House builders and homeowners with off-street parking need a charger for electric cars on an outside wall. It is a single-phase wall unit with a fixed lead and a Type 2 vehicle connector. An electrician fits it alone. The driver uses it daily, often in the dark and rain, so lead and connector need a place on the unit, and its state must be readable at a glance. A fitter must be able to change the electronics without disturbing the supply wiring. House builders want the front in their own colours.

It replaces units on an existing drilling pattern: four 5 mm screws on 110 mm across by 145 mm high, and a 25 mm cable hole centred 12.5 mm above the lower pair. Some houses bring the cable up from below instead.

We are a maker of electrical equipment with our own assembly and test lines. Within reach are sheet metal and die-casting shops, plastics and rubber moulders, turners, extruders, platers, painters, board assemblers and cable makers.

| Item | Target or limit |
|---|---|
| Volume | 30,000 a year |
| Factory cost, with lead | at most €190 |
| Housing, without lead and connector | at most 340 high × 225 wide × 130 mm deep |
| Mass, without lead and connector | at most 2.0 kg |
| Rating | 230 V, 32 A, continuous |
| Supply cores | up to 10 mm² |
| Lead | at least 6.5 m |
| Pull on the lead, either end | 200 N |
| Vehicle side | IEC 62196-2 Type 2, IEC 61851-1 Mode 3; plugging force at most 100 N |
| Leakage detection | 30 mA AC, 6 mA DC |
| Weather and knocks | IP65, IK10, −25 to +50 °C |

## Design

**What the brief loads**

Four things set the design: 32 A for hours in a closed box, water jets, a 200 N tug on the lead, and an electrician working alone. The lead comes first. With 6 mm² cores, 7.5 m out and back has 0.0178 × 15 / 6 = 0.045 ohm and loses 46 W at 32 A. With 4 mm² it would lose 68 W, and people charge with the lead still coiled. I take 6 mm², 14 mm over the jacket.

**A light back and a front that plugs in**

The electronics could sit in the back under a plain lid. Then the electrician drills and wires around a populated board, and changing it means undoing the supply. Instead the base carries the wall screws, the cable entries and half of a bought three-pole plug pair, rated 41 A for 10 mm² cores. The board hangs in the front body. A 240 mm loop of internal cable lets the front stand off while the pair is mated. That takes both hands, and the front and its lead weigh up to 4 kg. So two M5 threaded rods, 120 mm long, are packed with every base. They go into its upper inserts, and the front slides onto them by its upper bolt holes, with a nut on each to stop it. The lead hangs 56 mm to one side, so the rod there carries about 30 N of the 40. At 100 mm from the insert, this bends it to about 470 MPa; class 8.8 steel bears 640. The plastic round the insert sees about 47 MPa, three quarters of what it bears, so the coil is left on the ground meanwhile.

The pair lies between floor ribs about 0.4 mm off its ends, so it cannot pull apart. A clip slides 10 mm to bring its nose over the pair's waist, and a latch holds it there.

**Plastic, not metal**

Base, body and fascia have roughly 0.28 m² of wall, about 750 cm³ at 2.5 to 3 mm. In aluminium that is 2.0 kg, the whole allowance before any electronics, and it needs earthing. In polycarbonate it is 0.9 kg. Flame-retardant PC insulates and stays tough in the cold. At 30,000 a year the moulds are well used, and moulding brings bosses, ribs and hooks with it. The base is 3 mm thick, the body and fascia 2.5 mm.

**A seam that climbs**

The base narrows from 201 mm at the seam to 164 mm at the wall, so the lead can be wound behind the front. The weight hangs at the top, where the seam stands 75 mm out. A flat seam at 75 mm would run through the lead's exit, whose axis is 74.5 mm from the wall. A flat one at 46.5 mm would leave a narrow saddle. So the seam runs at 46.5 mm low down and climbs to 75 mm between two knees.

**Keeping jets out with four bolts**

The seal passes inside the bolts, so no bolt hole needs sealing. A tongue on the base enters a groove in the body and squeezes a 4.4 mm gasket by 1.7 mm, or 39%. Solid rubber of 2.5 MPa, squeezed by only 25% under the 1.6 mm tongue, would push with at least 1 N/mm over a line of about 0.8 m: 0.8 kN, prising the housing open between bolts up to 204 mm apart. Closed-cell silicone sponge needs about 200 N in all, by estimate.

The bolts are M5 × 16 in brass inserts, with 7 mm of engagement. Water that passes the outer rim leaves through two notches, 6 mm wide and 3 mm deep. The four wall slots open into the sealed room, so the electrician's screws need bonded sealing washers.

The rear hole has a blind grommet, pierced by the cable. For a supply from below, the base has two marked gland seats that stay closed until drilled; open holes with plugs would add two leak paths to every unit. A grip inside clamps that cable.

**Colour on one piece**

A separate fascia snaps over the body, outside the seal. Only this piece is painted; base and body are black in the material, which serves the cost aim. Seven hooks catch on barbs in the body's flange, and one screw from below locks it. A blade in a side notch prises it off.

**Parking the connector**

A pocket square to the wall would leave the handle standing well over 100 mm into the path. The holster rises inward at 45°, so it drains and the handle hangs. The body's mould opens straight out and cannot form that pocket, so the holster is moulded along its own axis and bonded in. A spur under the handle hooks behind a 6 mm lip. A diffusing light guide is bonded in above.

**Mains on the board**

One board carries the electronics, with M4 terminals for the 32 A cores. A bought sensor ring for 30 mA AC and 6 mA DC surrounds live and neutral. A moulded guard covers the mains side when the front is off; its cable slot is 11 mm wide, too narrow for a finger.

Losses are estimated at 12 W. The back lies on the house wall, so about 0.15 m² sheds them; at 4 W/m²K that is a 20 K rise, or 70 °C inside at +50 °C, without vents to seal. What the plug pair and the board bear at that heat, and what sun on a dark front adds, must be worked out before release. The 20 K holds with the lead unwound. Coiled on the saddle, it sheds its 46 W through perhaps a quarter of its jacket, 0.08 m²; at 10 W/m²K that is nearly 60 K, too hot to grasp and, at +50 °C, beyond the 90 °C that XLPE bears. So the charger must sense the coil's heat and lower the current, and the temperature test must be run that way too. Still to be worked out are where a sensor feels the hottest turns, how its wires part when the front comes off, and at what reading the current falls.

**The connector**

A bought connector would save tooling, but at this volume I expect our own to cost less. The nose is glass-filled PA6, stiff round the pins. The sockets are turned and silver-plated: brass for power and earth, phosphor bronze for the two signals. Their mouths lie 10.5 mm (earth), 13.5 mm (live and neutral), 20.5 mm (proximity) and 23 mm (pilot) under the rim. Earth therefore makes first and the pilot breaks first.

Each power socket has four fingers backed by a spring ring, for an estimated 13 N each. Three sockets × 4 × 13 N × 0.3 friction gives 47 N of plugging force, and the signals add a little. Under the ring's groove about 9 mm² of brass remains, over a length of only 1 mm.

Sealing two long handle shells along their joint would be hard. Instead an O-ring behind each socket and one rubber sleeve, from nose to jacket, close the room round the bared cores. The handle outside may get wet and drains beside the boot. If only the handle's ribs held the sleeve, shells that part in the rain could let water reach live cores in the driver's hand. So a stainless ring, 4 mm wide, is crimped round each cuff, and the ribs clear it.

**Holding 200 N**

One nylon grip serves three times: a pair in the body and a single one against a bed in the handle. Its ridge takes 1.6 mm off the lead's diameter. In the body each post carries 100 N at 21 mm from its foot. Alone, at 7.9 mm across with a 2.7 mm bore, it would see 45 MPa, so a rib backs it. In the connector the earth core comes taut after live and neutral.

**Assembly**

Holster, light guide, gasket and lead grommet go into the body, then the board, the lead with its grips, the internal cable and the guard. The connector is made up on the lead beforehand: retainer, sleeve, cuff rings and boot are threaded on before the sockets are crimped; the nose goes on, the rings are crimped, and the handle closes over them. Base, inserts, rear grommet, supply socket, clip, supply grip, washers, rods and their nuts make the second package. On site the base is screwed up and the supply wired. The front is hung on the rods, the pair is mated and clipped, and the front is pushed home; its lower bolts go in, then the upper ones in place of the rods. The fascia snaps over it and takes its screw.

**Check against the brief**

- Housing: met, 305 × 201 × 115 mm against 340 × 225 × 130.
- Mass: about 1.5 kg by estimate, to be weighed.
- 230 V, 32 A: sized for it with the lead unwound, but not yet shown at 70 °C inside; missed with it coiled in the heat; temperature rise to be tested both ways.
- Supply: met, 10 mm² terminals, from behind or below.
- Fixings and cable hole: met, 5.5 mm slots at 110 × 145 mm and a 25 mm hole 12.5 mm above the lower pair.
- Lead: met, 7.5 m against 6.5.
- A place for lead and connector, and a readable state: holster, saddle and light bar are there; whether the whole lead stays on the saddle, and whether the light reads at a glance, is to be tested.
- 200 N pull: to be tested at both ends.
- Type 2 fit, Mode 3 and plugging force: to be tested.
- Leakage: the sensor has the asked ratings; tripping to be tested.
- IP65, IK10 and temperature: to be tested.
- Changing electronics, and own colours: met by the plug pair and the fascia.
- Volume: moulds throughout the housing suit it; moulding and assembly times for 30,000 a year are still to be worked out.
- Cost: not costed; the sum against €190 is due before release. One painted piece, one grip used three times and our own connector serve it.

Weak spots: the housing is expected to yield 0.4 mm at the top, which leaves the gasket 30% squeezed. The saddle is less than 20 mm deep at the sides, so a fully wound lead stands proud there; two straps keep the coil together. IP65 depends on the washers under the wall screws, so four are packed with every base.

The model that follows still lacks the heat sensing at the coil, and this holds up its release.

design.py (build123d, millimetres) builds the pieces and their assembly, and ends with product, the parts list, where each made piece names the folder of its shop programs. Its other words: bodies: what moves as one, the first standing still; joins: how the copies of a body hold; joints: a tree, each at 0 in the pose drawn; after: joints that move first; holds_by: the pair that keeps a setting, or hand, or load; flexible: thin and springy; stops: copies that meet at the end of a range; cables: drawn only; order: each copy with the way it comes from, and how far; show: about six seconds of the product at work; stands: false if it is held, hung or bolted down; mounted: what a wall, door or bench holds; comes_out: pulls right out; in_place: wound, tied or threaded where it sits; limbs: a latch, tab or flap that bends as part of its piece; carries: the load of its use; yearly: how many are made in a year; spec: the ratings, loads, sizes and flows of such a product; harnesses: wires and cables with their ends, holds and runs, cut to length. Part 1 of 2:

FILE: design.py
"""Wall-mounted tethered EV charger: 230 V, 32 A, Type 2.

The housing's pieces share one frame: X to the right as one faces it, Y up, Z out of the wall.
"""
import math
from functools import cache

from build123d import *


# Outer form
HALF_W, HALF_H, DEPTH, FULL = 100.5, 152.5, 115, 2.8  # FULL: exponent of the oval outline
SEAM_LOW, SEAM_HIGH, KNEE_LOW, KNEE_HIGH, KNEE_R = 46.5, 75, -85, 117, 10  # the seam climbs between two knees
BASE_WALL, WALL, FLANGE, DRAFT, SHUT_OFF = 3, 2.5, 2, 0.6, 3  # SHUT_OFF: the lean of an edge that the parting climbs
COVE, ROOT = 1.2, 0.6  # inside radii between walls, and at the roots of ribs and grooves
BASE_ROWS = [  # half width, top, bottom, fullness of the top, Z at the low knee, Z at the high knee
    (82, 95.5, -148, 3.7, 0, 0),
    (83.5, 97, -148.9, 3.7, 9, 20),
    (85, 102, -149.8, 3.55, 18, 40),
    (86, 112, -150.6, 3.25, 25.5, 56.5),
    (90, 126, -150.8, 2.95, 27, 63.5),
    (95.5, 142, -150.9, 2.9, 28, 65),
    (99.5, 151, -151.4, FULL, 32, 68),
    (100.4, 152.4, -152.3, FULL, 42, 73),
    (100.7, 152.7, -152.8, FULL, 58, 82),
    (101.5, 153.5, -153.5, FULL, 90, 90)]
FASCIA_ROWS = [
    (101, 153.5, -153, FULL, 35, 35),
    (HALF_W, 152.8, -HALF_H, FULL, 49, 70),
    (100, 152, -152, FULL, 68, 87),
    (98.5, 149.5, -150.5, FULL, 88, 98),
    (95, 143.5, -147, FULL, 103, 108),
    (86, 132, -136, FULL, 112.5, 113),
    (70, 110, -112, FULL, 114.5, 113.7),
    (45, 70, -75, FULL, 114.8, 114.5),
    (20, 30, -35, FULL, DEPTH, DEPTH)]
UNDERSIDE = [(-130.5, 0), (-136.5, 26), (-139, 50)]  # Y, Z along the base's lower edge
ENTRY_W, ENTRY_DRAFT, HORN_Y = 92, 2, -97  # the flat for bottom glands, between the horns; where these begin
CHIN_Y, CHIN_Z, CHIN_R, CHIN_LIP = -124, 86, 12, 4
PRY_Y, PRY_W, PRY_DEPTH = -60, 11, 1.5

# Seal and lid bolts
SEAL_INSET, SEAL_BOTTOM, SIDE_R, CORNER_R, DETOUR = 10, -130.5, 550, 75, 11
TONGUE, GROOVE, GROOVE_W, GASKET_W, GASKET_H = 1.8, 4.5, 4.7, 4, 4.4
DRAIN_X, DRAIN_W, DRAIN_H = 54, 6, 3  # outlets of the channel between the two rims
UPPER_BOLT, LOWER_BOLT, BOLT_BOSS, BOLT_GRIP = (78.5, 90), (69, -114), 11, 9
INSERT_D, INSERT_L = 6, 8

# Base floor, sizes
FIXING_X, FIXING_Y, FIXING_MID = 110, 145, -12
REAR_ENTRY, REAR_HOLE, REAR_RECESS, REAR_PANEL = (0, -72), 25, 3, 2.3  # the panel spreads the grommet's 2 mm groove
ENTRY_X, ENTRY_Z, ENTRY_SEAT = 20, 23, 36
PAIR_X, PAIR_Y, PAIR_W, PAIR_L, PAIR_H, WAIST_L, WAIST_H = -60, -5.5, 32, 66, 24, 26, 15
POLE_PITCH, POLE_Z, PAIR_RIBS = 10.16, 10, (-29, -7.5, 0, 7.5, 29)
CLIP_L, CLIP_W, CLIP_H, CLIP_WALL, CLIP_TRAVEL, CLIP_POST = 32, 26, 9, 2, 10, 20
LATCH_L, LATCH_W, LATCH_T, LATCH_TOOTH = 30, 14, 2.4, 22
GRIP_PITCH, GRIP_W, GRIP_EAR, GRIP_PILOT = 28, 9, 3.5, 2.7
SUPPLY_GRIP, SUPPLY_D, SUPPLY_SINK = (ENTRY_X, -107, 22), 18, 4.5  # its shallow arch clamps cables of 11 to 18
TAMPER_POSTS, TAMPER_Z, FASCIA_MAGNET = [(30, 124), (43, 119)], 89, (8, -106, 108.5)

# Body and fascia
FRONT, FRONT_R, DOME_DRAFT, PLATEAU = 108, 7, 3, 113.5
SHIELD_Y, SHIELD_R, SHIELD_TOP, SHIELD_TIP_Y, SHIELD_TIP_R = 47, 55, 99, -9, 18
BADGE_Y, BADGE_W, BADGE_H = -60, 94, 48
LIGHT_Y, LIGHT_W, LIGHT_H, LIGHT_FLANGE, PIP_PITCH = 116, 38, 6.5, 3, 24
HOLSTER_Y, HOLSTER_TILT, HOLSTER_R, HOLSTER_FLAT, HOLSTER_DEPTH, HOLSTER_FLANGE = 42, 45, 36.5, 29.5, 54, 5
HOOK_ANGLES, HOOK_W, HOOK_T, HOOK_INSET, HOOK_L, BARB = (-40, 14, 52, 90, 128, 166, 220), 12, 1.3, 3.2, 3, 0.75
HOOK_FREE, HOOK_SLIT = 10, 1.1  # each arm stands clear of the wall up to this height over the seam
HOOK_EYE, BARB_W, HOOK_PLAY = 7, 4.5, 0.25
RIB_YS = (-40, 22, 60)
TAB_Y, TAB_T, TAB_W, TAB_HOLE, TAB_HOLE_Z = -147.7, 2.2, 12, 3.4, 70
LEAD_D, LEAD_BITE, LEAD_X, LEAD_Z, LEAD_HOLE, LEAD_GRIP_Y = 14, 0.8, 56, 74.5, 17, -101
BAY_X, BAY_Y, LEAD_SWAY = 34.5, -88, 7  # the corner that the body leaves free for the lead; its play in the chin
GLUE_W, GLUE_DEPTH = 1.5, 0.4  # channels for the adhesive that holds and seals holster and light guide

# Board and guard, in the board's frame (seen from the wall)
BOARD_Z, BOARD_T, GUARD_H, GUARD_T, GUARD_SEAT = 97.6, 1.6, 38, 2, 3.5
GUARD_SCREWS, GUARD_SKIRT = [(-69, -14), (-22, -110), (28, -112), (65, -63)], [(-79, -1), (26, -1), (41, 20), (41, 36), (78, 36)]
LINK_X, LINK_SLOT_Y, LINK_SLOT_W, LINK_TIE_Y = 50, -92, 11, -62  # the slot is too narrow for a finger
MODULE_X, MODULE_W, MODULE_H = 56.6, 25.4, 21.5  # the mains module, which passes under the skirt
BOARD_SCREWS = [(-47, 86), (47, 86), (28, 121)]
BOARD_PROPS = [(-34, -29), (40, -29), (-56, 30)]
JACK_AT, JACK_PEGS = (-67.5, 15), [(-5.7, 3), (5.7, 3)]
SENSOR_AT, SENSOR_EYE, SENSOR_PINS = (42, -76), 13.5, [(-3.81 + 2.54 * k, -3) for k in range(4)]
TERMINALS = {"L": (46, -11), "N": (37, -48), "PE": (19, -94), "L_OUT": (-30.5, -11), "N_OUT": (-30.5, -48), "PE_OUT": (-16, -67.5)}
TERMINAL_H, TERMINAL_PITCH, LUG_T, WASHER_T = 6, 4.43, 1, 0.5
PILOT = 2.4  # for 2.9 mm thread-forming screws

# Vehicle connector: IEC 62196-2 Type 2 female, its rim at Z = 0
WELL_R, WELL_FLAT, WELL_DEPTH, TUBE_SINK, NOSE_WALL = 25.9, 18.9, 35.5, 8, 3
POLES = {"N": (16, 0), "PE": (0, 0), "L": (-16, 0)}  # L1 lies on the side of PP, N on that of CP
EMPTY_POLES, PILOTS = [(-8, -13.9), (8, -13.9)], {"PP": (-8, 11.2), "CP": (8, 11.2)}
LOCKS, LOCK_Z, LOCK_W, LOCK_L, LOCK_FLOOR = [(0, WELL_FLAT), (90, WELL_R), (-90, WELL_R)], -26, 9, 8, 1.2
LAND_T, LAND_W, LAND_Z = 5.6, 13, -14.5  # lands round the lock pockets, 63 across in the inlet's 64.5 groove
POWER = dict(tube=13.8, room=9.6, pin=6, pinch=0.4, mouth=0.5, body=8, cord=2.5, collar=11.5, barrel=5.6, wire=3.6,
             length=25, bore=23, land=3, relief=22, slit=20, spring=5)
SIGNAL = dict(tube=9.3, room=5.3, pin=3, pinch=0.2, mouth=0.4, body=4.5, cord=2, collar=7.2, barrel=3, wire=1.3,
              length=15.5, bore=11, land=2, relief=8.8, slit=10)
SOCKETS = {"N": POWER, "PE": dict(POWER, length=28), "L": POWER,  # earth makes first, then power, proximity and pilot
           "PP": dict(SIGNAL, length=18, bore=13), "CP": SIGNAL}
PLACES = POLES | PILOTS
SLIT_W, COLLAR, GLAND, BARREL_L, CUP_L = 0.6, 2, 3.3, 13, 8
RELIEF, FLOAT, END_FLOAT, SPRING_WIRE = 0.2, 0.25, 0.2, 0.8  # the relief is so much over the pin; a socket's play sideways and endways
NOSE_BACK, FLANGE_R, FLANGE_T, SPIGOT_R, SPIGOT_END = -WELL_DEPTH - NOSE_WALL, 30.2, 3, 27, -52
LEAD_IN, LEAD_IN_ANGLE = 1.6, 20  # at each chamber's mouth, which is wider than its O-ring (ISO 3601-2)
RETAINER_Z, RETAINER_T, RETAINER_SCREWS = NOSE_BACK - COLLAR - GLAND - END_FLOAT - LEAD_IN, 3, [(0, -16.5), (0, 16.5)]
BARREL_END = -COLLAR - GLAND - BARREL_L
SLEEVE_T, SLEEVE_SQUEEZE, CUFF_L, NECK_Z, JACKET_END = 2, 0.3, 8, -98, -95
RING_W, RING_T, RING_PLAY = 4, 0.6, 0.3  # steel rings crimped round the sleeve's cuffs; the handle's ribs clear them
SLEEVE_FLAT, FLAT_Z = 22.5, -54.5  # two flats let the handle's front screws stand close behind the cuff
HANDLE_ROWS = [  # Y, Z, lean, radius
    (0, -36, 0, 33.5), (0, -56, 0, 33.5), (0, -82, 0, 31), (-2, -110, 12, 26),
    (-10, -137.5, 30, 22.5), (-26, -165, 30, 20.5), (-42, -193, 30, 19)]
HANDLE_ENDS = [(0, 1), (-1, -1)]  # row, way out
HANDLE_SCREWS = [  # row, offset from its middle, distance behind it
    (row, side * (HANDLE_ROWS[row][3] - 6), back) for row, back in ((1, 4), (5, 0)) for side in (-1, 1)]
HOLSTER_LIP, SPUR_W, SPUR = 6, 9, [(-31.5, -58), (-37.5, -70), (-37.5, -79), (-36.7, -79), (-31, -73.3)]
HANDLE_SEAT, HANDLE_PILOT, HANDLE_SPIGOT, BOOT_R, BOOT_L, LEAD_CLAMP, CAP_EYE = 4, 9.8, 1.5, 10, 40, 63, -38.5
SPIGOT_SEAT, SPIGOT_PLAY, CORD_SLACK = 6.2, 0.3, (-32, -125, -105)

HEIGHT, LEAD_L, LEAD_BEND, LEAD_TAIL = 500, 7500, 80, 103
COIL_R, HALF_TURNS, COIL_PITCH, STRAP_W, STRAP_T = 149, 15, 14.5, 20, 1.5
COIL_X, COIL_Z = LEAD_X - LEAD_BEND, LEAD_Z + COIL_R
COIL_TOP = STRAP_T + (LEAD_D + HALF_TURNS * COIL_PITCH) / 2 - HEIGHT

ON_WALL = Plane((0, 0, HEIGHT), x_dir=(0, -1, 0), z_dir=(-1, 0, 0)).location
AT_BOARD = Pos(Z=BOARD_Z) * Rot(Y=180)
AT_HOLSTER = Pos(0, HOLSTER_Y, PLATEAU - WALL) * Rot(X=HOLSTER_TILT) * Rot(Y=180)
AT_PAIR = Pos(PAIR_X, PAIR_Y, BASE_WALL)
AT_CLIP = AT_PAIR * Pos(X=PAIR_W / 2 + 0.2)
AT_LEAD_GRIP = Pos(LEAD_X, LEAD_GRIP_Y, LEAD_Z)
STATIONS = [Pos(0, y, z) * Rot(X=-lean) for y, z, lean, _ in HANDLE_ROWS]
ALONG_COIL = [Pos(COIL_X, COIL_TOP - COIL_PITCH * a / 360, COIL_Z) * Rot(Y=a) * Pos(Z=-COIL_R) for a in range(0, 180 * HALF_TURNS + 1, 30)]
IN_STRAPS = ALONG_COIL[::6]
AT_BOOT = Plane((COIL_X + LEAD_TAIL + BOOT_L, HANDLE_ROWS[0][3] - HEIGHT, COIL_Z + COIL_R), x_dir=(0, 1, 0), z_dir=(1, 0, 0)).location
AT_PLUG = AT_BOOT * STATIONS[-1].inverse()
AT_CLAMP = STATIONS[-1] * Plane((0, 0, LEAD_CLAMP), x_dir=(0, 1, 0), z_dir=(1, 0, 0)).location
BOLTS = [(side * x, y) for x, y in (UPPER_BOLT, LOWER_BOLT) for side in (-1, 1)]
FIXINGS = [Pos(i * FIXING_X / 2, FIXING_MID + j * FIXING_Y / 2) * Rot(Z=90 * (i != j)) for i in (-1, 1) for j in (-1, 1)]
GRIP_HOLES = [Pos(X=side * GRIP_PITCH / 2) for side in (-1, 1)]
HANDLE_BOSSES = [Pos((STATIONS[row] * Pos(0, off, -back)).position) for row, off, back in HANDLE_SCREWS]
CUT, KEEP = Mode.SUBTRACT, Mode.INTERSECT


# ---- Features

def tan(degrees):
    return math.tan(math.radians(degrees))


def post(d, root, tip, draft=DRAFT, mode=Mode.ADD):
    """A round boss or hole along Z, d across at its tip and wider toward its root."""
    length, plane = abs(tip - root), Plane((0, 0, root), x_dir=(1, 0, 0), z_dir=(0, 0, tip - root))
    add(Solid.make_cone(d / 2 + length * tan(draft), d / 2, length, plane) if draft
        else Solid.make_cylinder(d / 2, length, plane), mode=mode)


def rib(dx, dy, root, tip, draft=DRAFT, mode=Mode.ADD):
    """A square rib or pocket along Z, dx by dy at its tip and wider toward its root."""
    length = abs(tip - root)
    more = 2 * length * tan(draft)
    shape = Solid.extrude_taper(Face.make_rect(dx + more, dy + more), (0, 0, length), draft)
    add(Pos(Z=root) * Rot(X=180 * (tip < root)) * shape, mode=mode)


def pad(outline, z0, z1, draft=0, mode=Mode.ADD):
    """An outline at z0, raised to z1 with draft."""
    with BuildPart() as part:
        with BuildSketch(Plane.XY.offset(z0)):
            add(outline)
        extrude(amount=z1 - z0, taper=draft)
    add(part.part, mode=mode)


def prism(points, width=400, plane=Plane.YZ):
    with BuildPart() as part:
        with BuildSketch(plane):
            Polygon(*points, align=None)
        extrude(amount=width / 2, both=True)
    return part.part


def level(part, z):
    """The edges that lie at one height."""
    return part.edges().filter_by(lambda e: all(abs((e @ t).Z - z) < 0.01 for t in (0, 0.5, 1)))


def turned(*points):
    with BuildPart() as part:
        with BuildSketch(Plane.XZ):
            Polygon(*points, align=None)
        revolve(axis=Axis.Z)
    return part.part


# ---- Shared forms

def rise(y, blend=0):
    """0 below the low knee, 1 above the high one."""
    return 0.5 + (math.hypot(y - KNEE_LOW, blend) - math.hypot(y - KNEE_HIGH, blend)) / (2 * (KNEE_HIGH - KNEE_LOW))


def seam(y):
    return SEAM_LOW + (SEAM_HIGH - SEAM_LOW) * rise(y)


def behind(lift=0, knee=0):
    """All that lies on the wall's side of the seam, lifted by so much; knee is a radius at its two bends."""
    block = prism([(-250, -100), (250, -100), *[(y, seam(y) + lift) for y in (250, KNEE_HIGH, KNEE_LOW, -250)]])
    return block.fillet(knee, block.edges().filter_by(Axis.X).filter_by_position(Axis.Y, -HALF_H, HALF_H)) if knee else block


def over_seam(part, lift):
    """The edges within the outline that lie so far over the seam."""
    return part.edges().filter_by(lambda e: all(abs(p.Z - seam(p.Y) - lift) < 0.05 and abs(p.X) < HALF_W for p in e.vertices()))


def oval(angle, half=HALF_W, top=HALF_H, bottom=-HALF_H, full=FULL, low=0, high=0):
    """A point of the outline that one row describes."""
    c, s = math.cos(math.radians(angle)), math.sin(math.radians(angle))
    n, reach = (full, top) if s > 0 else (FULL, -bottom)
    r = (abs(c) ** n + abs(s) ** n) ** (-1 / n)
    y = reach * r * s
    return Vector(half * r * c, y, low + (high - low) * rise(y, 8))


def ring(points):
    """A closed curve from the bottom round by the right, in two halves."""
    mid, step = len(points) // 2, lambda k: (points[k + 1] - points[k - 1]) / 2
    return Wire([Edge.make_spline((points * 2)[a:a + mid + 1], [step(a), step(b)], parameters=list(range(mid + 1)), scale=False)
                 for a, b in ((0, mid), (mid, 0))])


def skin(rows, wall=0):
    """The smooth solid that rows describe, their corners rounded off; with wall, the room inside it."""
    rows = [[p + (q - p) * k / 4 for p, q in zip(a, b)] for a, b in zip(rows, rows[1:]) for k in range(4)] + rows[-1:]
    for _ in range(3):
        rows = [rows[0], *([(p + 2 * q + r) / 4 for p, q, r in zip(*three)] for three in zip(rows, rows[1:], rows[2:])), rows[-1]]
    grid, rings = [[oval(a, *row) for a in range(-90, 270, 6)] for row in rows], []
    for before, here, after in zip([grid[0], *grid], grid, [*grid[1:], grid[-1]]):
        points = [p - ((here * 2)[j + 1] - here[j - 1]).cross(after[j] - before[j]).normalized() * wall for j, p in enumerate(here)]
        end = here is before or here is after
        rings.append(ring([Vector(p.X, p.Y, points[0].Z) for p in points] if end else points))
    return Solid.make_loft(rings)


def drum(*ends):
    """A straight-sided oval between two (inset from the outline, Z)."""
    return Solid.make_loft([ring([oval(a, HALF_W - i, HALF_H - i, i - HALF_H, FULL, z, z) for a in range(-90, 270, 6)]) for i, z in ends])


@cache
def plan(inset, corner=8):
    """The line of the seal, which passes inside the lid bolts, moved in by inset."""
    half, top, detour = HALF_W - SEAL_INSET - corner, HALF_H - SEAL_INSET - corner, DETOUR + corner
    with BuildSketch() as outline:
        Rectangle(2 * HALF_W, 2 * top)
        for side in (-1, 1):
            with Locations(Pos(X=side * (SIDE_R - corner - half)) * Rot(Z=90)):
                Circle(SIDE_R - corner, mode=KEEP)
        fillet(outline.vertices(), CORNER_R - corner)
        with Locations((0, SEAL_BOTTOM + corner - 50)):
            Rectangle(200, 100, mode=CUT)
        with Locations(*[Pos(x, y) * Rot(Z=180 * (x < 0)) for x, y in BOLTS[:2]]):
            Circle(detour, mode=CUT)
        with Locations(*[(x + math.copysign(50 - detour, x), y + detour - 50) for x, y in BOLTS[2:]]):
            RectangleRounded(100, 100, detour, mode=CUT)
        offset(amount=corner - inset)
    return outline.sketch


def band(width, low, high):
    """A strip along the seal, between two heights over the seam."""
    with BuildPart() as strip:
        pad(plan(-width / 2) - plan(width / 2), 0, DEPTH)
        add(behind(high), mode=KEEP)
        add(behind(low), mode=CUT)
    return strip.part


def dee(r, flat, corner=0):
    """A circle with a flat top."""
    with BuildSketch() as outline:
        with Locations(Rot(Z=90)):
            Circle(r)
        with Locations((0, flat + r)):
            Rectangle(2 * r, 2 * r, mode=CUT)
        if corner:
            fillet(outline.vertices(), corner)
    return outline.sketch


def panels(more=0, corner=0):
    """The shield round the holster and the badge below it."""
    lean = math.degrees(math.asin((SHIELD_R - SHIELD_TIP_R) / (SHIELD_Y - SHIELD_TIP_Y)))
    arcs = [(SHIELD_TIP_Y, SHIELD_TIP_R + more), (SHIELD_Y, SHIELD_R + more)]
    low, high = [Vector(0, y) + Vector(r, 0).rotate(Axis.Z, -lean) for y, r in arcs]
    top = Vector(math.sqrt((SHIELD_R + more) ** 2 - (SHIELD_TOP + more - SHIELD_Y) ** 2), SHIELD_TOP + more)
    with BuildSketch() as outlines:
        with BuildLine():
            Line(low, high)
            RadiusArc(top, high, SHIELD_R + more)
            mirror(about=Plane.YZ)
            RadiusArc(low, (-low.X, low.Y), SHIELD_TIP_R + more)
            Line(top, (-top.X, top.Y))
        make_face()
        if corner:
            fillet(outlines.vertices().group_by(Axis.Y)[-1], corner)
        with Locations((0, BADGE_Y)):
            RectangleRounded(BADGE_W + 2 * more, BADGE_H + 2 * more, 9 + more)
    return outlines.sketch


def light_bar(more=0):
    with BuildSketch() as outline:
        with Locations((0, LIGHT_Y)):
            SlotOverall(LIGHT_W + 2 * more, LIGHT_H + 2 * more)
    return outline.sketch


def chin_zone(more=0):
    with BuildPart() as zone:
        with BuildSketch(Plane.YZ):
            y, z = CHIN_Y + more, CHIN_Z + more
            corners = Polygon((-200, 0), (y + z * tan(1), 0), (y, z), (-200, z), align=None).vertices()
            fillet(corners.sort_by_distance((y, z))[0], CHIN_R + more)
        extrude(amount=HALF_H, both=True)
    return zone.part


def pry_notch(more=0):
    ends = (PRY_Y - PRY_W / 2 - more, PRY_Y + PRY_W / 2 + more)
    return prism([*[(y, 0) for y in ends], *[(y, seam(y) + FLANGE + PRY_DEPTH + more) for y in ends[::-1]]])


def pocket(more=0):
    """The holster's room along its own axis, grown by so much."""
    with BuildPart() as room:
        pad(dee(HOLSTER_R + more, HOLSTER_FLAT + more, 8 + more), -HOLSTER_DEPTH, HOLSTER_DEPTH + more, 1)
        fillet(room.edges().group_by(Axis.Z)[-1], 1.5 + more)
    return room.part


def hook_places():
    """On the seam, at each hook's outer face, with X pointing outward."""
    for angle in HOOK_ANGLES:
        p, way = oval(angle), oval(angle + 1) - oval(angle - 1)
        yield Plane((p.X, p.Y, seam(p.Y)), x_dir=(way.Y, -way.X, 0), z_dir=(0, 0, 1)).location * Pos(X=-HOOK_INSET)


def hook_eyes():
    """The way that each hook's eye is drawn, and the eye run on along it."""
    for at in hook_places():
        pull = max(map(Vector, ((1, 0), (-1, 0), (0, 1))), key=Plane(at).x_dir.dot)
        eye = Solid.extrude(Pos(-2 * pull) * at * Face.make_rect(HOOK_EYE, 20, Plane.YZ.offset(-HOOK_T / 2)), 70 * pull)
        yield pull, (eye & behind(FLANGE)) - behind(HOOK_PLAY)


def bolt_places():
    """Where the bosses of base and body meet."""
    return [Pos(x, y, round(seam(y) - 1, 1)) for x, y in BOLTS]


def underside_holes():
    """The holes that enter the body from below: two for the lead, one for the fascia's screw."""
    with BuildPart() as holes:
        with Locations(Pos(LEAD_X, 0, LEAD_Z) * Rot(X=-90)):
            post(LEAD_HOLE, -HALF_H, BAY_Y + WALL + 1, 0)
        with BuildSketch(Plane.XZ.offset(-CHIN_Y - 8)):
            with Locations((LEAD_X + LEAD_SWAY / 2, LEAD_Z)):
                SlotOverall(LEAD_HOLE + LEAD_SWAY + 0.2, LEAD_HOLE + 0.1)
        extrude(amount=80, taper=-DRAFT)
        with Locations(Pos(Z=TAB_HOLE_Z) * Rot(X=-90)):
            post(6.5, -HALF_H - 40, TAB_Y + 1)
            post(PILOT, TAB_Y, TAB_Y + 12, 0)
    return holes.part


def entry_marks():
    """The two bottom entries: a seat for a gland, and a centre for the installer's drill."""
    y = UNDERSIDE[0][0] + 0.3
    with BuildPart() as marks:
        with Locations(*[Pos(side * ENTRY_X, y - ENTRY_Z * tan(ENTRY_DRAFT), ENTRY_Z) * Rot(X=ENTRY_DRAFT - 90) for side in (-1, 1)]):
            post(ENTRY_SEAT, -1, 0.5, 10)
            post(1, 0.5, 1.7, 55)
    return marks.part


def drains():
    """A notch in the rim under each horn, where the outer channel is lowest."""
    with BuildPart() as notches:
        with Locations(*[(side * DRAIN_X, UNDERSIDE[-1][0]) for side in (-1, 1)]):
            rib(DRAIN_W, 3 * BASE_WALL, SEAM_LOW + 1, SEAM_LOW - DRAIN_H, SHUT_OFF)
    return notches.part


# ---- Housing

def make_base():
    def trim(wall):
        """What is cut away under the base: its slanted foot, and the bay between the horns."""
        y = UNDERSIDE[0][0] + wall
        with BuildPart() as waste:
            add(prism([(y + 0.4, -1), (y + 0.4 - 60 * tan(ENTRY_DRAFT), 59), (-180, 59), (-180, -1)]))
            if wall:  # the cove between this wall and the floor
                Box(400, 300, 2 * wall - 0.1)
                fillet(level(waste, wall - 0.05).filter_by(Axis.X).sort_by(Axis.Y)[0], wall / 2)
            rib(ENTRY_W + 2 * wall, 400, -2, 60, ENTRY_DRAFT, KEEP)
            add(prism([(y + 0.2, -1), *[(v + wall, z) for v, z in UNDERSIDE[1:]], (-170, 50), (-170, -1)]))
        return waste.part

    def rim_root(space):
        """Where the inner rim stands on the shell."""
        sides = space.faces().filter_by(lambda f: abs(abs(f.normal_at().Z) - tan(DRAFT)) < 0.002)
        return [e for f in sides for e in f.edges() if abs((e % 0.5).Z) < 0.999 and e.center().Z < seam(e.center().Y)]

    with BuildPart() as hollow:
        add(skin(BASE_ROWS, BASE_WALL))
        Box(400, 400, 2 * BASE_WALL, mode=CUT)
        fillet(level(hollow, BASE_WALL), BASE_WALL / 2)
        add(behind(1), mode=KEEP)
        with BuildPart(mode=CUT):  # inner rim
            pad(plan(-1.8), 0, SEAM_HIGH + 5, DRAFT)
            pad(plan(1.8), 0, SEAM_HIGH + 5, -DRAFT, CUT)
    drain, tub = hollow.solids().sort_by(SortBy.VOLUME)
    horns, drain = drain.split(Plane.XZ.offset(-HORN_Y), Keep.BOTH)
    with BuildPart() as inside:
        with Locations(*bolt_places()):
            post(BOLT_BOSS, -45, 0)
            post(INSERT_D - 1.5, 0, -45, mode=CUT)
        with Locations(*[AT_PAIR * Pos(-PAIR_W / 2 - 5.3, y) for y in PAIR_RIBS]):
            rib(10, 1.5, -1, WAIST_H)  # side ribs for the supply connector
    room = Compound([tub.fillet(COVE, rim_root(tub)), drain.fillet(ROOT, rim_root(drain)) + horns]).cut(trim(BASE_WALL), inside.part)
    with BuildPart() as tamper_posts:
        with Locations(*TAMPER_POSTS):
            post(8, SEAM_LOW, SEAM_HIGH)
            post(7, SEAM_HIGH, TAMPER_Z)
            post(4.1, TAMPER_Z, TAMPER_Z - 3, 0, CUT)
            post(2.6, TAMPER_Z, SEAM_LOW, mode=CUT)
            with Locations(Rot(Z=-20) * Pos(Y=-6.5)):
                rib(1.3, 7, SEAM_LOW, SEAM_HIGH - 1)
        add(skin(BASE_ROWS, BASE_WALL / 2), mode=KEEP)
    with BuildPart() as base:
        add(skin(BASE_ROWS))
        add(behind(), mode=KEEP)
        add(trim(0), mode=CUT)
        add(base.part.cut(room), mode=Mode.REPLACE)
        add([band(1.6, -1, TONGUE), tamper_posts.part])
        with Locations(*bolt_places()):
            post(INSERT_D, 0, -INSERT_L - 0.5, 0, CUT)
        with Locations(*[at * Pos(X=0.1) for at in hook_places()]):
            rib(2, HOOK_W + 1, 2, -HOOK_L - 0.5, 3, CUT)  # room for the fascia's hooks
        # wall fixings: a rim, a seat for the sealing washer, the slot
        for length, width, z0, z1, mode in ((25, 21, BASE_WALL, 5.5, Mode.ADD), (21, 17, BASE_WALL, 6, CUT), (9.5, 5.5, 0, 6, CUT)):
            with BuildSketch(Plane.XY.offset(z0)):
                with Locations(*FIXINGS):
                    SlotOverall(length, width)
            extrude(amount=z1 - z0, mode=mode)
        with Locations(REAR_ENTRY):
            post(39, BASE_WALL, REAR_RECESS + REAR_PANEL, 30)
            post(34, 0, REAR_RECESS, 20, CUT)
            post(REAR_HOLE, 0, 10, 0, CUT)
        add([entry_marks(), drains()], mode=CUT)
        with Locations(*[AT_PAIR * Pos(-2, side * (PAIR_L / 2 + 1.2)) for side in (-1, 1)]):
            rib(28, 1.6, 0, 4)  # end ribs for the supply connector
        with Locations(AT_CLIP):  # the clip's post, rails and catch
            with Locations((CLIP_POST, 0)):
                post(6.4, 0, CLIP_H + 0.2)
                post(PILOT, CLIP_H + 1, -0.3, 0, CUT)
            with Locations(*[(CLIP_L - 4, side * (CLIP_W / 2 - CLIP_WALL - 1.1)) for side in (-1, 1)]):
                rib(28, 1.6, 0, 5)
            with Locations((CLIP_L + LATCH_TOOTH + 1.2, 0)):
                rib(1.8, LATCH_W, 0, CLIP_H - LATCH_T - 0.3)
        with Locations(SUPPLY_GRIP[:2]):  # for a supply from below; idle with one out of the wall
            with Locations((0, -2.5), (0, 2.5)):
                rib(GRIP_PITCH, 1.5, BASE_WALL, SUPPLY_GRIP[2] - 6)
            with Locations(*GRIP_HOLES):
                post(7.5, BASE_WALL, SUPPLY_GRIP[2])
                post(GRIP_PILOT, SUPPLY_GRIP[2], BASE_WALL - 0.3, 0.5, CUT)
    return base.part


def dome(wall):
    """The body's raised middle, or with wall the room inside it."""
    with BuildPart() as part:
        pad(plan(4 + wall, 16), SEAM_LOW, FRONT - wall, DOME_DRAFT)
        fillet(part.faces().sort_by(Axis.Z)[-1].edges(), FRONT_R - wall)
        add(behind(GROOVE + 1 - wall), mode=CUT)
        with BuildPart(mode=CUT) as bay:
            with Locations((BAY_X + 50.5, BAY_Y - 50.5)):
                rib(100 + 2 * wall, 100 + 2 * wall, DEPTH, SEAM_LOW - 1, 1)
            fillet(bay.edges().sort_by_distance((BAY_X, BAY_Y, LEAD_Z))[0], WALL + wall)
        fillet(part.edges(Select.NEW).filter_by_position(Axis.Z, SEAM_HIGH, DEPTH), COVE)
        pad(panels(-wall, 2 * WALL - wall), FRONT - wall, PLATEAU - wall, 2)
        front = part.faces().filter_by_position(Axis.Z, FRONT - wall - 0.01, FRONT - wall + 0.01).sort_by(SortBy.AREA)[-1]
        fillet(front.inner_wires().edges(), COVE)
        badge, shield = part.faces().group_by(Axis.Z)[-1].sort_by(Axis.Y)
        fillet(badge.edges() + ([] if wall else shield.edges()), 1)  # the shield's inside stays square for the holster's flange
    return part.part


def holster_mouth(more=0):
    room = (Pos(Z=WALL - PLATEAU) * AT_HOLSTER * pocket(more)).split(Plane.XY, Keep.BOTTOM)
    return room.faces().sort_by(Axis.Z)[-1]


def make_body():
    with BuildPart() as lip:  # the chin runs on between the base's horns
        add(drum((0.8, SEAM_LOW - CHIN_LIP), (0.3, SEAM_LOW + 1)))
        add(drum((2.8, SEAM_LOW - CHIN_LIP - 1), (3, SEAM_LOW + 2)), mode=CUT)
        with Locations((0, -HALF_H)):
            rib(ENTRY_W - 2, 40, SEAM_LOW + 2, SEAM_LOW - CHIN_LIP - 1, 2, KEEP)
    with BuildPart() as rim:  # the bead over the gasket's groove, the dome on it, and the ribs that stiffen the flange
        add([behind(GROOVE + WALL, KNEE_R), dome(0)])
        fillet(over_seam(rim, GROOVE + WALL), COVE)
        pad(plan(-4.4), SEAM_LOW, DEPTH, DRAFT, KEEP)
        add(behind(FLANGE))
        fillet(over_seam(rim, FLANGE), ROOT)
        pad(plan(-6), SEAM_LOW, DEPTH, mode=KEEP)
        for y in RIB_YS:
            reach = HALF_W * (1 - (abs(y) / HALF_H) ** FULL) ** (1 / FULL) - WALL - 0.8
            with Locations((0, y, seam(y))):
                add(prism([(-reach, 0), (reach, 0), (reach - 0.3, 9), (reach - 14, 14), (14 - reach, 14), (0.3 - reach, 9)], 1.4, Plane.XZ))
        add(behind(1), mode=CUT)
    with BuildPart() as body:
        add(skin(FASCIA_ROWS))
        add(behind(FLANGE) + chin_zone(), mode=KEEP)
        add(behind(), mode=CUT)
        add(drum((4.2, SEAM_LOW), (3.7, CHIN_Z + 4)) - behind(FLANGE), mode=CUT)
        add([lip.part, rim.part])
        with BuildPart(mode=CUT) as room:  # the room and the gasket's groove
            pad(plan(-GROOVE_W / 2), SEAM_LOW - 1, FRONT, DRAFT)
            pad(plan(GROOVE_W / 2), SEAM_LOW - 1, FRONT, -DRAFT, CUT)
            pad(plan(4), SEAM_LOW - 1, FRONT, DRAFT)
            add(behind(GROOVE, KNEE_R), mode=KEEP)
            fillet(over_seam(room, GROOVE), ROOT)
            add(dome(WALL))
        with Locations(*bolt_places()):
            post(BOLT_BOSS, 2, 0)
            post(BOLT_BOSS - 0.4, 2, BOLT_GRIP)
            post(5.5, BOLT_GRIP, 0, mode=CUT)
        with Locations(*[at * Pos(X=(BARB - HOOK_T - HOOK_PLAY) / 2) for at in hook_places()]):
            Box(BARB + HOOK_T + HOOK_PLAY, HOOK_W + 1.5, 20, mode=CUT)
        with BuildSketch(Plane.XZ, mode=Mode.PRIVATE) as barb:  # 32 degrees to go on, 45 to be prised off
            Polygon((-0.5, 0.1), (0.1, 0.1), (BARB, BARB), (BARB, BARB + 0.1), (0.1, FLANGE - 0.1), (-0.5, FLANGE - 0.1), align=None)
        barbs = []
        for at in hook_places():
            half = Plane(at).y_dir * BARB_W / 2
            half.Z = seam(at.position.Y + half.Y) - at.position.Z
            barbs.append(Solid.extrude(Pos(-half) * at * Pos(X=-HOOK_T - HOOK_PLAY) * barb.sketch.face(), 2 * half))
        add(barbs)
        with Locations(*[AT_LEAD_GRIP * at for at in GRIP_HOLES]):
            floor = SEAM_LOW + GROOVE + WALL - LEAD_Z
            post(7.5, floor, -GRIP_EAR)
            with Locations((0, 8.5)):
                rib(1.6, 11, floor, -GRIP_EAR - 0.5)  # carries a pull on the lead into the wall
            post(GRIP_PILOT, -GRIP_EAR, floor, 0.5, CUT)
        with Locations((0, TAB_Y + TAB_T + 4.15)):  # lug for the fascia's screw
            rib(6.5, 8, SEAM_LOW + 1, TAB_HOLE_Z + 3.5)
            rib(2.8, 4, SEAM_LOW, TAB_HOLE_Z - 3.5, mode=CUT)
        with Locations(AT_BOARD):
            with Locations(*GUARD_SCREWS, *BOARD_SCREWS):
                post(6.5, BOARD_Z - FRONT + 1.5, 0)
                post(PILOT, 0, -8.6, 0, CUT)
            with Locations(*BOARD_PROPS):
                post(2.5, BOARD_Z - FRONT + 1.5, 0)
        with BuildPart():  # bead that locates the holster
            pad(holster_mouth(HOLSTER_FLANGE + 1.3) - holster_mouth(HOLSTER_FLANGE + 0.2), PLATEAU - WALL, PLATEAU - WALL - 1.5)
            Box(200, 2 * HOLSTER_Y, 400, mode=KEEP)
        for outline, flange, z in ((holster_mouth, HOLSTER_FLANGE, PLATEAU - WALL), (light_bar, LIGHT_FLANGE, FRONT - WALL)):
            pad(outline((flange + GLUE_W) / 2) - outline((flange - GLUE_W) / 2), z, z + GLUE_DEPTH, mode=CUT)
        pad(light_bar(0.1), FRONT - WALL, FRONT, mode=CUT)
        with Locations((0, LIGHT_Y)), GridLocations(0, PIP_PITCH, 1, 2):
            post(1.6, FRONT, FRONT + 1, 20)  # pips above and below the light bar
        pad(holster_mouth(), PLATEAU - WALL, PLATEAU, mode=CUT)
        fillet(body.faces().group_by(Axis.Z)[-1].sort_by(Axis.Y)[-1].inner_wires()[0].edges(), 1.5)
        with Locations((0, holster_mouth().bounding_box().min.Y, PLATEAU - WALL / 2)):
            Box(SPUR_W + 5, 2 * HOLSTER_LIP, WALL)  # the connector's spur hooks behind this lip
        add(underside_holes(), mode=CUT)
    return body.part


def make_fascia():
    with BuildPart() as hooks:
        with Locations(*[at * Pos(X=-HOOK_T / 2) for at in hook_places()]):
            rib(HOOK_T, HOOK_W, 55, -HOOK_L)
        add([eye for _, eye in hook_eyes()], mode=CUT)
        with Locations(*[at * Pos(X=0.5) for at in hook_places()]):
            rib(2, HOOK_W - 0.4, 55, HOOK_FREE)  # the arm's root in the wall
        with BuildPart():  # tab for the locking screw
            with BuildSketch(Plane.XZ):
                with Locations((0, TAB_HOLE_Z + 40)):
                    SlotCenterToCenter(80, TAB_W + 1, rotation=90)
            extrude(amount=HALF_H)
            with Locations((0, TAB_Y + TAB_T / 2)):
                rib(TAB_W, TAB_T, FRONT, TAB_HOLE_Z - TAB_W / 2, mode=KEEP)
        add(skin(FASCIA_ROWS, 0.8), mode=KEEP)
    with BuildPart() as fascia:
        add(skin(FASCIA_ROWS))
        add(behind(FLANGE) + chin_zone(0.3), mode=CUT)
        add(skin(FASCIA_ROWS, WALL), mode=CUT)
        with Locations(*hook_places()):
            rib(2 * HOOK_SLIT, HOOK_W + 3, -1, HOOK_FREE + 0.5, mode=CUT)
        add(hooks.part)
        pad(panels(0.4) + light_bar(0.3), FRONT - 5, DEPTH + 1, mode=CUT)
        add(pry_notch(), mode=CUT)
        with Locations(Pos(Z=TAB_HOLE_Z) * Rot(X=-90)):
            post(TAB_HOLE, TAB_Y - 1, TAB_Y + TAB_T + 1, 0, CUT)
        with Locations(FASCIA_MAGNET):
            post(11, 4.5, 0, 2)
            post(8.2, 0, 3, 0, CUT)
    return fascia.part


def make_gasket():
    with BuildPart() as gasket:
        add(band(GROOVE_W + 0.2, GROOVE - GASKET_H, GROOVE))
        with Locations(*[(0, y) for y in RIB_YS]):
            Box(400, 3, 400, mode=KEEP)  # pips that keep it in the groove while the lid is off
        add(band(GASKET_W, GROOVE - GASKET_H, GROOVE))
    return gasket.part


def make_holster():
    with BuildPart() as holster:
        add(pocket(HOLSTER_FLANGE))  # bonding flange
        with Locations(AT_HOLSTER.inverse() * Pos(Z=PLATEAU - 2 * WALL - 100)):
            Box(400, 400, 200, mode=CUT)
        add(pocket(WALL))
        add(pocket(), mode=CUT)
        with Locations(AT_HOLSTER.inverse() * Pos(Z=PLATEAU - WALL + 100)):
            Box(400, 400, 200, mode=CUT)
    return holster.part


def make_light_guide():
    back = FRONT - WALL - 1.8
    with BuildPart() as guide:
        pad(light_bar(LIGHT_FLANGE), back, FRONT - WALL)  # bonding flange
        pad(light_bar(), FRONT - WALL, PLATEAU - 0.5, 1)
        fillet(guide.edges().group_by(Axis.Z)[-1], 0.8)
        pad(light_bar(-1.7), back, PLATEAU - 2.5, 1, CUT)
    return guide.part


def clip_taper():
    """The leaning sides of the clip's nose and fin."""
    foot, head = (CLIP_W / 2 - 0.3 - z * tan(SHUT_OFF) for z in (0, PAIR_H))
    return prism([(-foot, 0), (foot, 0), (head, PAIR_H), (-head, PAIR_H)])


def make_clip():
    with BuildPart() as clip:
        with Locations((CLIP_L / 2, 0)):
            rib(CLIP_L - 0.2, CLIP_W, 0, CLIP_H)
        with BuildPart(mode=CUT) as room:
            with Locations((CLIP_L / 2 + CLIP_WALL, 0)):
                rib(CLIP_L, CLIP_W - 2 * CLIP_WALL, 0, CLIP_H - CLIP_WALL)
            fillet(room.edges() - level(room, 0), CLIP_WALL / 2)
        nose, top = WAIST_H + 0.3, WAIST_H + 0.3 + CLIP_WALL
        with BuildPart():  # nose and thumb fin
            with BuildSketch(Plane.XZ) as side:
                Polygon((0.1, CLIP_H), (5, CLIP_H - 1), (5, CLIP_H), (2.6, CLIP_H), (2.2, top + 5), (0.5, top + 5), (0.3, top),
                        (-8, top), (-8, nose + 0.8), (-6, nose), (0, nose), align=None)
                for corner, r in (((2.6, CLIP_H), CLIP_WALL / 2), ((0.3, top), CLIP_WALL / 2), ((0, nose), ROOT)):
                    fillet(side.vertices().sort_by_distance(corner)[0], r)
            extrude(amount=CLIP_W, both=True)
            add(clip_taper(), mode=KEEP)
        under, tooth, end = CLIP_H - LATCH_T, CLIP_L + LATCH_TOOTH, CLIP_L + LATCH_L
        add(prism([(CLIP_L - 1, under), (tooth - 4, under), (tooth - 1, under - 1.5), (tooth, under - 1.5), (tooth, under),
                   (end, under), (end, CLIP_H), (CLIP_L - 1, CLIP_H)], LATCH_W, Plane.XZ))  # latch
        with BuildSketch():
            with Locations((CLIP_POST - CLIP_TRAVEL / 2, 0)):
                SlotOverall(CLIP_TRAVEL + 6.6, 6.9)
        extrude(amount=CLIP_H, mode=CUT)
    return clip.part


def cord_grip(d, sink=0):
    """A bridge over a cable whose middle lies so far under its ears."""
    r = d / 2 - 0.3
    with BuildPart() as grip:
        with BuildSketch(Plane.XZ):
            Rectangle(GRIP_PITCH + 2 * GRIP_W, 2 * GRIP_EAR)
            with Locations((0, -sink)):
                Circle(r + 3)
                Circle(r, mode=CUT)
        extrude(amount=GRIP_W, both=True)
        add(Pos(Z=-sink) * Rot(X=90) * bush(d, d - 2 * LEAD_BITE, -1.5, 1.5))  # ridge that bites the jacket
        with BuildSketch():
            SlotCenterToCenter(GRIP_PITCH, GRIP_W)
        extrude(amount=LEAD_D, taper=1, mode=KEEP)
        with Locations(*GRIP_HOLES):
            post(3.9, GRIP_EAR, 0, 1, CUT)
    return grip.part


def make_cord_grip():
    return cord_grip(LEAD_D)


def make_supply_grip():
    return cord_grip(SUPPLY_D, SUPPLY_SINK)


def grommet(hole, panel, bore, flange):
    r, h, f = bore / 2, hole / 2, flange / 2
    with BuildPart() as part:
        add(turned((r, -2), (f, -2), (f, 0), (h, 0), (h, panel), (f, panel), (f, panel + 2), (r, panel + 2)))
        fillet(part.edges().filter_by(GeomType.CIRCLE).group_by(SortBy.RADIUS)[-1], 0.6)
    return part.part


def make_lead_seal():  # tight in its hole and on the lead
    return grommet(LEAD_HOLE + 0.4, WALL, LEAD_D - 0.6, LEAD_HOLE + 3)


# ---- Electronics

def inner_plan(inset):
    """What fits inside the body, in the board's frame."""
    with BuildSketch() as outline:
        add(plan(inset, 16))
        with Locations((WALL + 1.5 - BAY_X, BAY_Y + WALL + 3)):
            RectangleRounded(100, 100, 3, align=Align.MAX, mode=CUT)
    return outline.sketch


def make_board():
    with BuildPart() as board:
        with BuildSketch():
            add(inner_plan(11.5))
            with Locations((0, HOLSTER_Y + 10.5)):
                RectangleRounded(2 * HOLSTER_R + 5, 105, 22, mode=CUT)
            with Locations(*GUARD_SCREWS, *BOARD_SCREWS):
                Circle(1.6, mode=CUT)
            with Locations(JACK_AT), Locations(*JACK_PEGS):
                Circle(1.6, mode=CUT)
            with Locations(SENSOR_AT), Locations(*SENSOR_PINS):
                Circle(0.5, mode=CUT)
            with Locations(*TERMINALS.values()), GridLocations(TERMINAL_PITCH, TERMINAL_PITCH, 3, 3):
                Circle(0.95, mode=CUT)
        extrude(amount=BOARD_T)
    return board.part


def make_guard():
    """Covers all mains parts, and leaves the installer's signal sockets free."""
    with BuildPart() as guard:
        with BuildSketch(Plane.XY.offset(GUARD_H - GUARD_T)):
            with BuildLine():
                FilletPolyline(*GUARD_SKIRT, radius=2.2)
                offset(amount=1)
            make_face()
        extrude(amount=1.5 + GUARD_T - GUARD_H, taper=DRAFT)
        with Locations(*GUARD_SCREWS):
            post(10.5, GUARD_H - 1, 0, 1)
        post(2 * HALF_H, GUARD_H - GUARD_T, GUARD_H, 0)
        fillet(level(guard, GUARD_H - GUARD_T).sort_by(SortBy.LENGTH)[:-1], GUARD_T / 2)
        with BuildSketch():  # the plate's outline
            add(inner_plan(8.5))
            edge = [(x - 2.2, y + 2.2) for x, y in GUARD_SKIRT]
            Polygon((-HALF_W, edge[0][1]), *edge[1:-1], (HALF_W, edge[-1][1]), (HALF_W, HALF_H), (-HALF_W, HALF_H), align=None, mode=CUT)
            with Locations((LINK_X, LINK_SLOT_Y)):
                SlotOverall(38, LINK_SLOT_W, rotation=90, mode=CUT)  # way out for the supply link
            with Locations((LINK_X, LINK_TIE_Y)), GridLocations(12, 0, 2, 1):
                Rectangle(2.5, 6, mode=CUT)  # leaves a bridge for the link's cable tie
        extrude(amount=GUARD_H, mode=KEEP)
        with Locations((MODULE_X, GUARD_SKIRT[-1][1])):
            rib(MODULE_W + 2, 4, 0, MODULE_H + 1, mode=CUT)
        with Locations(*GUARD_SCREWS):
            post(7, GUARD_H, GUARD_SEAT, 1, CUT)
            post(3.3, 0, GUARD_SEAT, 0, CUT)
    return guard.part


# ---- Vehicle connector

def lock_places():
    """On the well's wall under each lock pocket, with Z pointing outward."""
    return [Rot(Z=turn) * Pos(0, well, LOCK_Z) * Rot(X=-90) for turn, well in LOCKS]


def chamber(size):
    """The room for a socket's collar and O-ring, with a rounded lead-in."""
    r = size["collar"] / 2 + FLOAT
    mouth, throat = (r + LEAD_IN * tan(LEAD_IN_ANGLE), RETAINER_Z), (r, RETAINER_Z + LEAD_IN)
    with BuildPart() as room:
        with BuildSketch(Plane.XZ) as section:
            Polygon((0, RETAINER_Z - 1), (r + 1, RETAINER_Z), mouth, throat, (r, NOSE_BACK), (0, NOSE_BACK), align=None)
            fillet([section.vertices().sort_by_distance(corner)[0] for corner in (mouth, throat)], 0.3)
        revolve(axis=Axis.Z)
    return room.part

def make_nose():
    with BuildPart() as lands:
        pad(dee(WELL_R + LAND_T, WELL_FLAT + LAND_T), -WELL_DEPTH, LAND_Z, DRAFT)
        chamfer(lands.edges().group_by(Axis.Z)[-1], 3)
        with BuildPart(mode=KEEP), Locations(*[Rot(Z=turn) * Pos(Y=well) for turn, well in LOCKS]):
            rib(LAND_W, 3 * LAND_T, -WELL_DEPTH, 0)
    with BuildPart() as nose:
        pad(dee(WELL_R + NOSE_WALL, WELL_FLAT + NOSE_WALL), NOSE_BACK, 0, DRAFT)
        add(lands.part)
        pad(dee(WELL_R - 0.1, WELL_FLAT - 0.1), -WELL_DEPTH, 0, -DRAFT, CUT)
        chamfer(nose.faces().sort_by(Axis.Z)[-1].inner_wires()[0].edges(), 1.4)
        with Locations(*lock_places()):
            rib(LOCK_W, LOCK_L, LAND_T + 1, LOCK_FLOOR, mode=CUT)  # takes the car's lock pin
        back = NOSE_BACK - FLANGE_T
        post(2 * FLANGE_R, NOSE_BACK, back, 0)
        fillet(level(nose, NOSE_BACK).sort_by(SortBy.LENGTH)[:-1], ROOT / 2)  # as much as the handle's lip leaves room for
        post(2 * SPIGOT_R, back, SPIGOT_END)  # seat for the sealing sleeve
        fillet(level(nose, back).sort_by(SortBy.RADIUS)[0], ROOT)
        with BuildPart(mode=CUT) as room:
            post(2 * (SPIGOT_R - 2), SPIGOT_END, NOSE_BACK)
            add(prism([(WELL_FLAT, NOSE_BACK), (WELL_FLAT + 0.1, back), (SPIGOT_R, back), (SPIGOT_R, NOSE_BACK)]), mode=CUT)
            fillet(level(room, NOSE_BACK) + level(room, back).filter_by(GeomType.CIRCLE), ROOT)
        with Locations(*[Pos(*at) * Rot(Z=90) for at in RETAINER_SCREWS]):
            post(6.2, NOSE_BACK, RETAINER_Z)
            post(PILOT, RETAINER_Z, NOSE_BACK + 0.5, 0, CUT)
        for size, at in [*((SOCKETS[net], at) for net, at in PLACES.items()), *((POWER, at) for at in EMPTY_POLES)]:
            with Locations(at):
                post(size["tube"] - 0.3, -WELL_DEPTH, -TUBE_SINK - 1)
                post(size["tube"] - 2.3, -TUBE_SINK - 1, -TUBE_SINK, 45)
                if at in EMPTY_POLES:
                    post(size["body"], -TUBE_SINK, -WELL_DEPTH, mode=CUT)
                    continue
                post(size["collar"] + 3.3, NOSE_BACK, RETAINER_Z)  # a chamber of its own for each collar and its O-ring
                add(chamber(size), mode=CUT)
                post(size["room"], NOSE_BACK, -TUBE_SINK - 2, mode=CUT)
                post(size["pin"] + 0.5, -TUBE_SINK, -TUBE_SINK - 2, 15, CUT)
        floor = nose.faces().filter_by(Plane.XY).filter_by_position(Axis.Z, -WELL_DEPTH - 0.1, 0.1 - WELL_DEPTH).sort_by(SortBy.AREA)[-1]
        fillet(floor.edges(), 0.8)  # roots of the wall and the tubes; the inlet's block ends 2 short of them
    return nose.part


def socket_relief(size):
    """Diameter and depth along the recess behind the land, which leaves the pin free."""
    tight, free = size["pin"] - size["pinch"], size["pin"] + RELIEF
    return [(tight, size["land"]), (free, size["land"] + 0.9), (free, size["relief"] - 0.3), (tight, size["relief"])]


def socket(size):
    """Four fingers whose tips press on the pin, a collar at Z = 0, a seat for the O-ring, and a crimp barrel."""
    mouth, bore = size["length"], size["pin"] - size["pinch"]
    with BuildPart() as contact:
        post(size["body"], -COLLAR - GLAND, mouth, 0)
        post(size["collar"], -COLLAR, 0, 0)
        post(size["barrel"], BARREL_END, 0, 0)
        post(bore, mouth, mouth - size["bore"], 0, CUT)
        post(bore, mouth, mouth - size["mouth"], 45, CUT)
        relief = [(d / 2, mouth - depth) for d, depth in socket_relief(size)]
        add(turned((0, relief[0][1]), *relief, (0, relief[-1][1])), mode=CUT)
        post(size["wire"], BARREL_END, BARREL_END + CUP_L, 0, CUT)
        if "spring" in size:
            with Locations(Pos(Z=mouth - size["spring"])):
                Torus(size["body"] / 2 + 0.1, SPRING_WIRE / 2 + 0.1, mode=CUT)  # DIN 7993 groove
        with Locations(Pos(Z=mouth), Pos(Z=mouth) * Rot(Z=90)):
            Box(size["collar"], SLIT_W, 2 * size["slit"], mode=CUT)
    return contact.part


def make_earth_socket():
    return socket(SOCKETS["PE"])


def make_power_socket():
    return socket(POWER)


def make_proximity_socket():
    return socket(SOCKETS["PP"])


def make_pilot_socket():
    return socket(SIGNAL)


def make_retainer():
    with BuildPart() as plate:
        post(2 * (SPIGOT_R - 2.2), 0, -RETAINER_T, 1)
        for net, at in PLACES.items():
            with Locations(at):
                post(SOCKETS[net]["collar"], 0, LEAD_IN, LEAD_IN_ANGLE)  # keeps the O-ring past the lead-in
                post(SOCKETS[net]["barrel"] + 2 * FLOAT, LEAD_IN, -RETAINER_T, 1, CUT)
        with Locations(*RETAINER_SCREWS):
            post(3.2, 0, -RETAINER_T, 1, CUT)
    return plate.part


def make_sleeve():
    """Seals the room round the bared cores, from the nose's spigot to the lead's jacket."""
    inside = [(SPIGOT_R, SPIGOT_END + CUFF_L), (SPIGOT_R, SPIGOT_END - 1), (LEAD_D / 2 + 2, NECK_Z + 2), (LEAD_D / 2, NECK_Z), (LEAD_D / 2, NECK_Z - CUFF_L)]
    bead = [(SPIGOT_R + r, SPIGOT_END + CUFF_L - z) for r, z in ((0, 2.8), (1.3, 2.8), (1.3, 0))]  # lies between two ribs of the handle
    outside, bore = [(r + SLEEVE_T, z) for r, z in inside[:0:-1] + bead], [(r - 0.2, z) for r, z in inside]
    with BuildPart() as sleeve:
        for profile, wall, mode in ((outside, 0, Mode.ADD), (bore, SLEEVE_T, CUT)):
            with BuildPart(mode=mode):
                add(turned((0, profile[0][1]), *profile, (0, profile[-1][1])))
                with Locations(*[(0, side * (SLEEVE_FLAT - wall + 5), FLAT_Z + wall - 20) for side in (-1, 1)]):
                    Box(2 * SPIGOT_R, 10, 40, mode=CUT)
    return sleeve.part


def handle_form(side, wall=0):
    """One half of the handle; with wall, the room in it."""
    rings = []
    for at, (*_, r) in zip(STATIONS, HANDLE_ROWS):
        x = -side * wall / 5
        a, b = (x, wall - r), (x, r - wall)
        rings.append(at * Wire([Edge.make_three_point_arc(a, (side * (r - wall - 0.3), 0), b), Edge.make_line(b, a)]))
    return Solid.make_loft(rings)
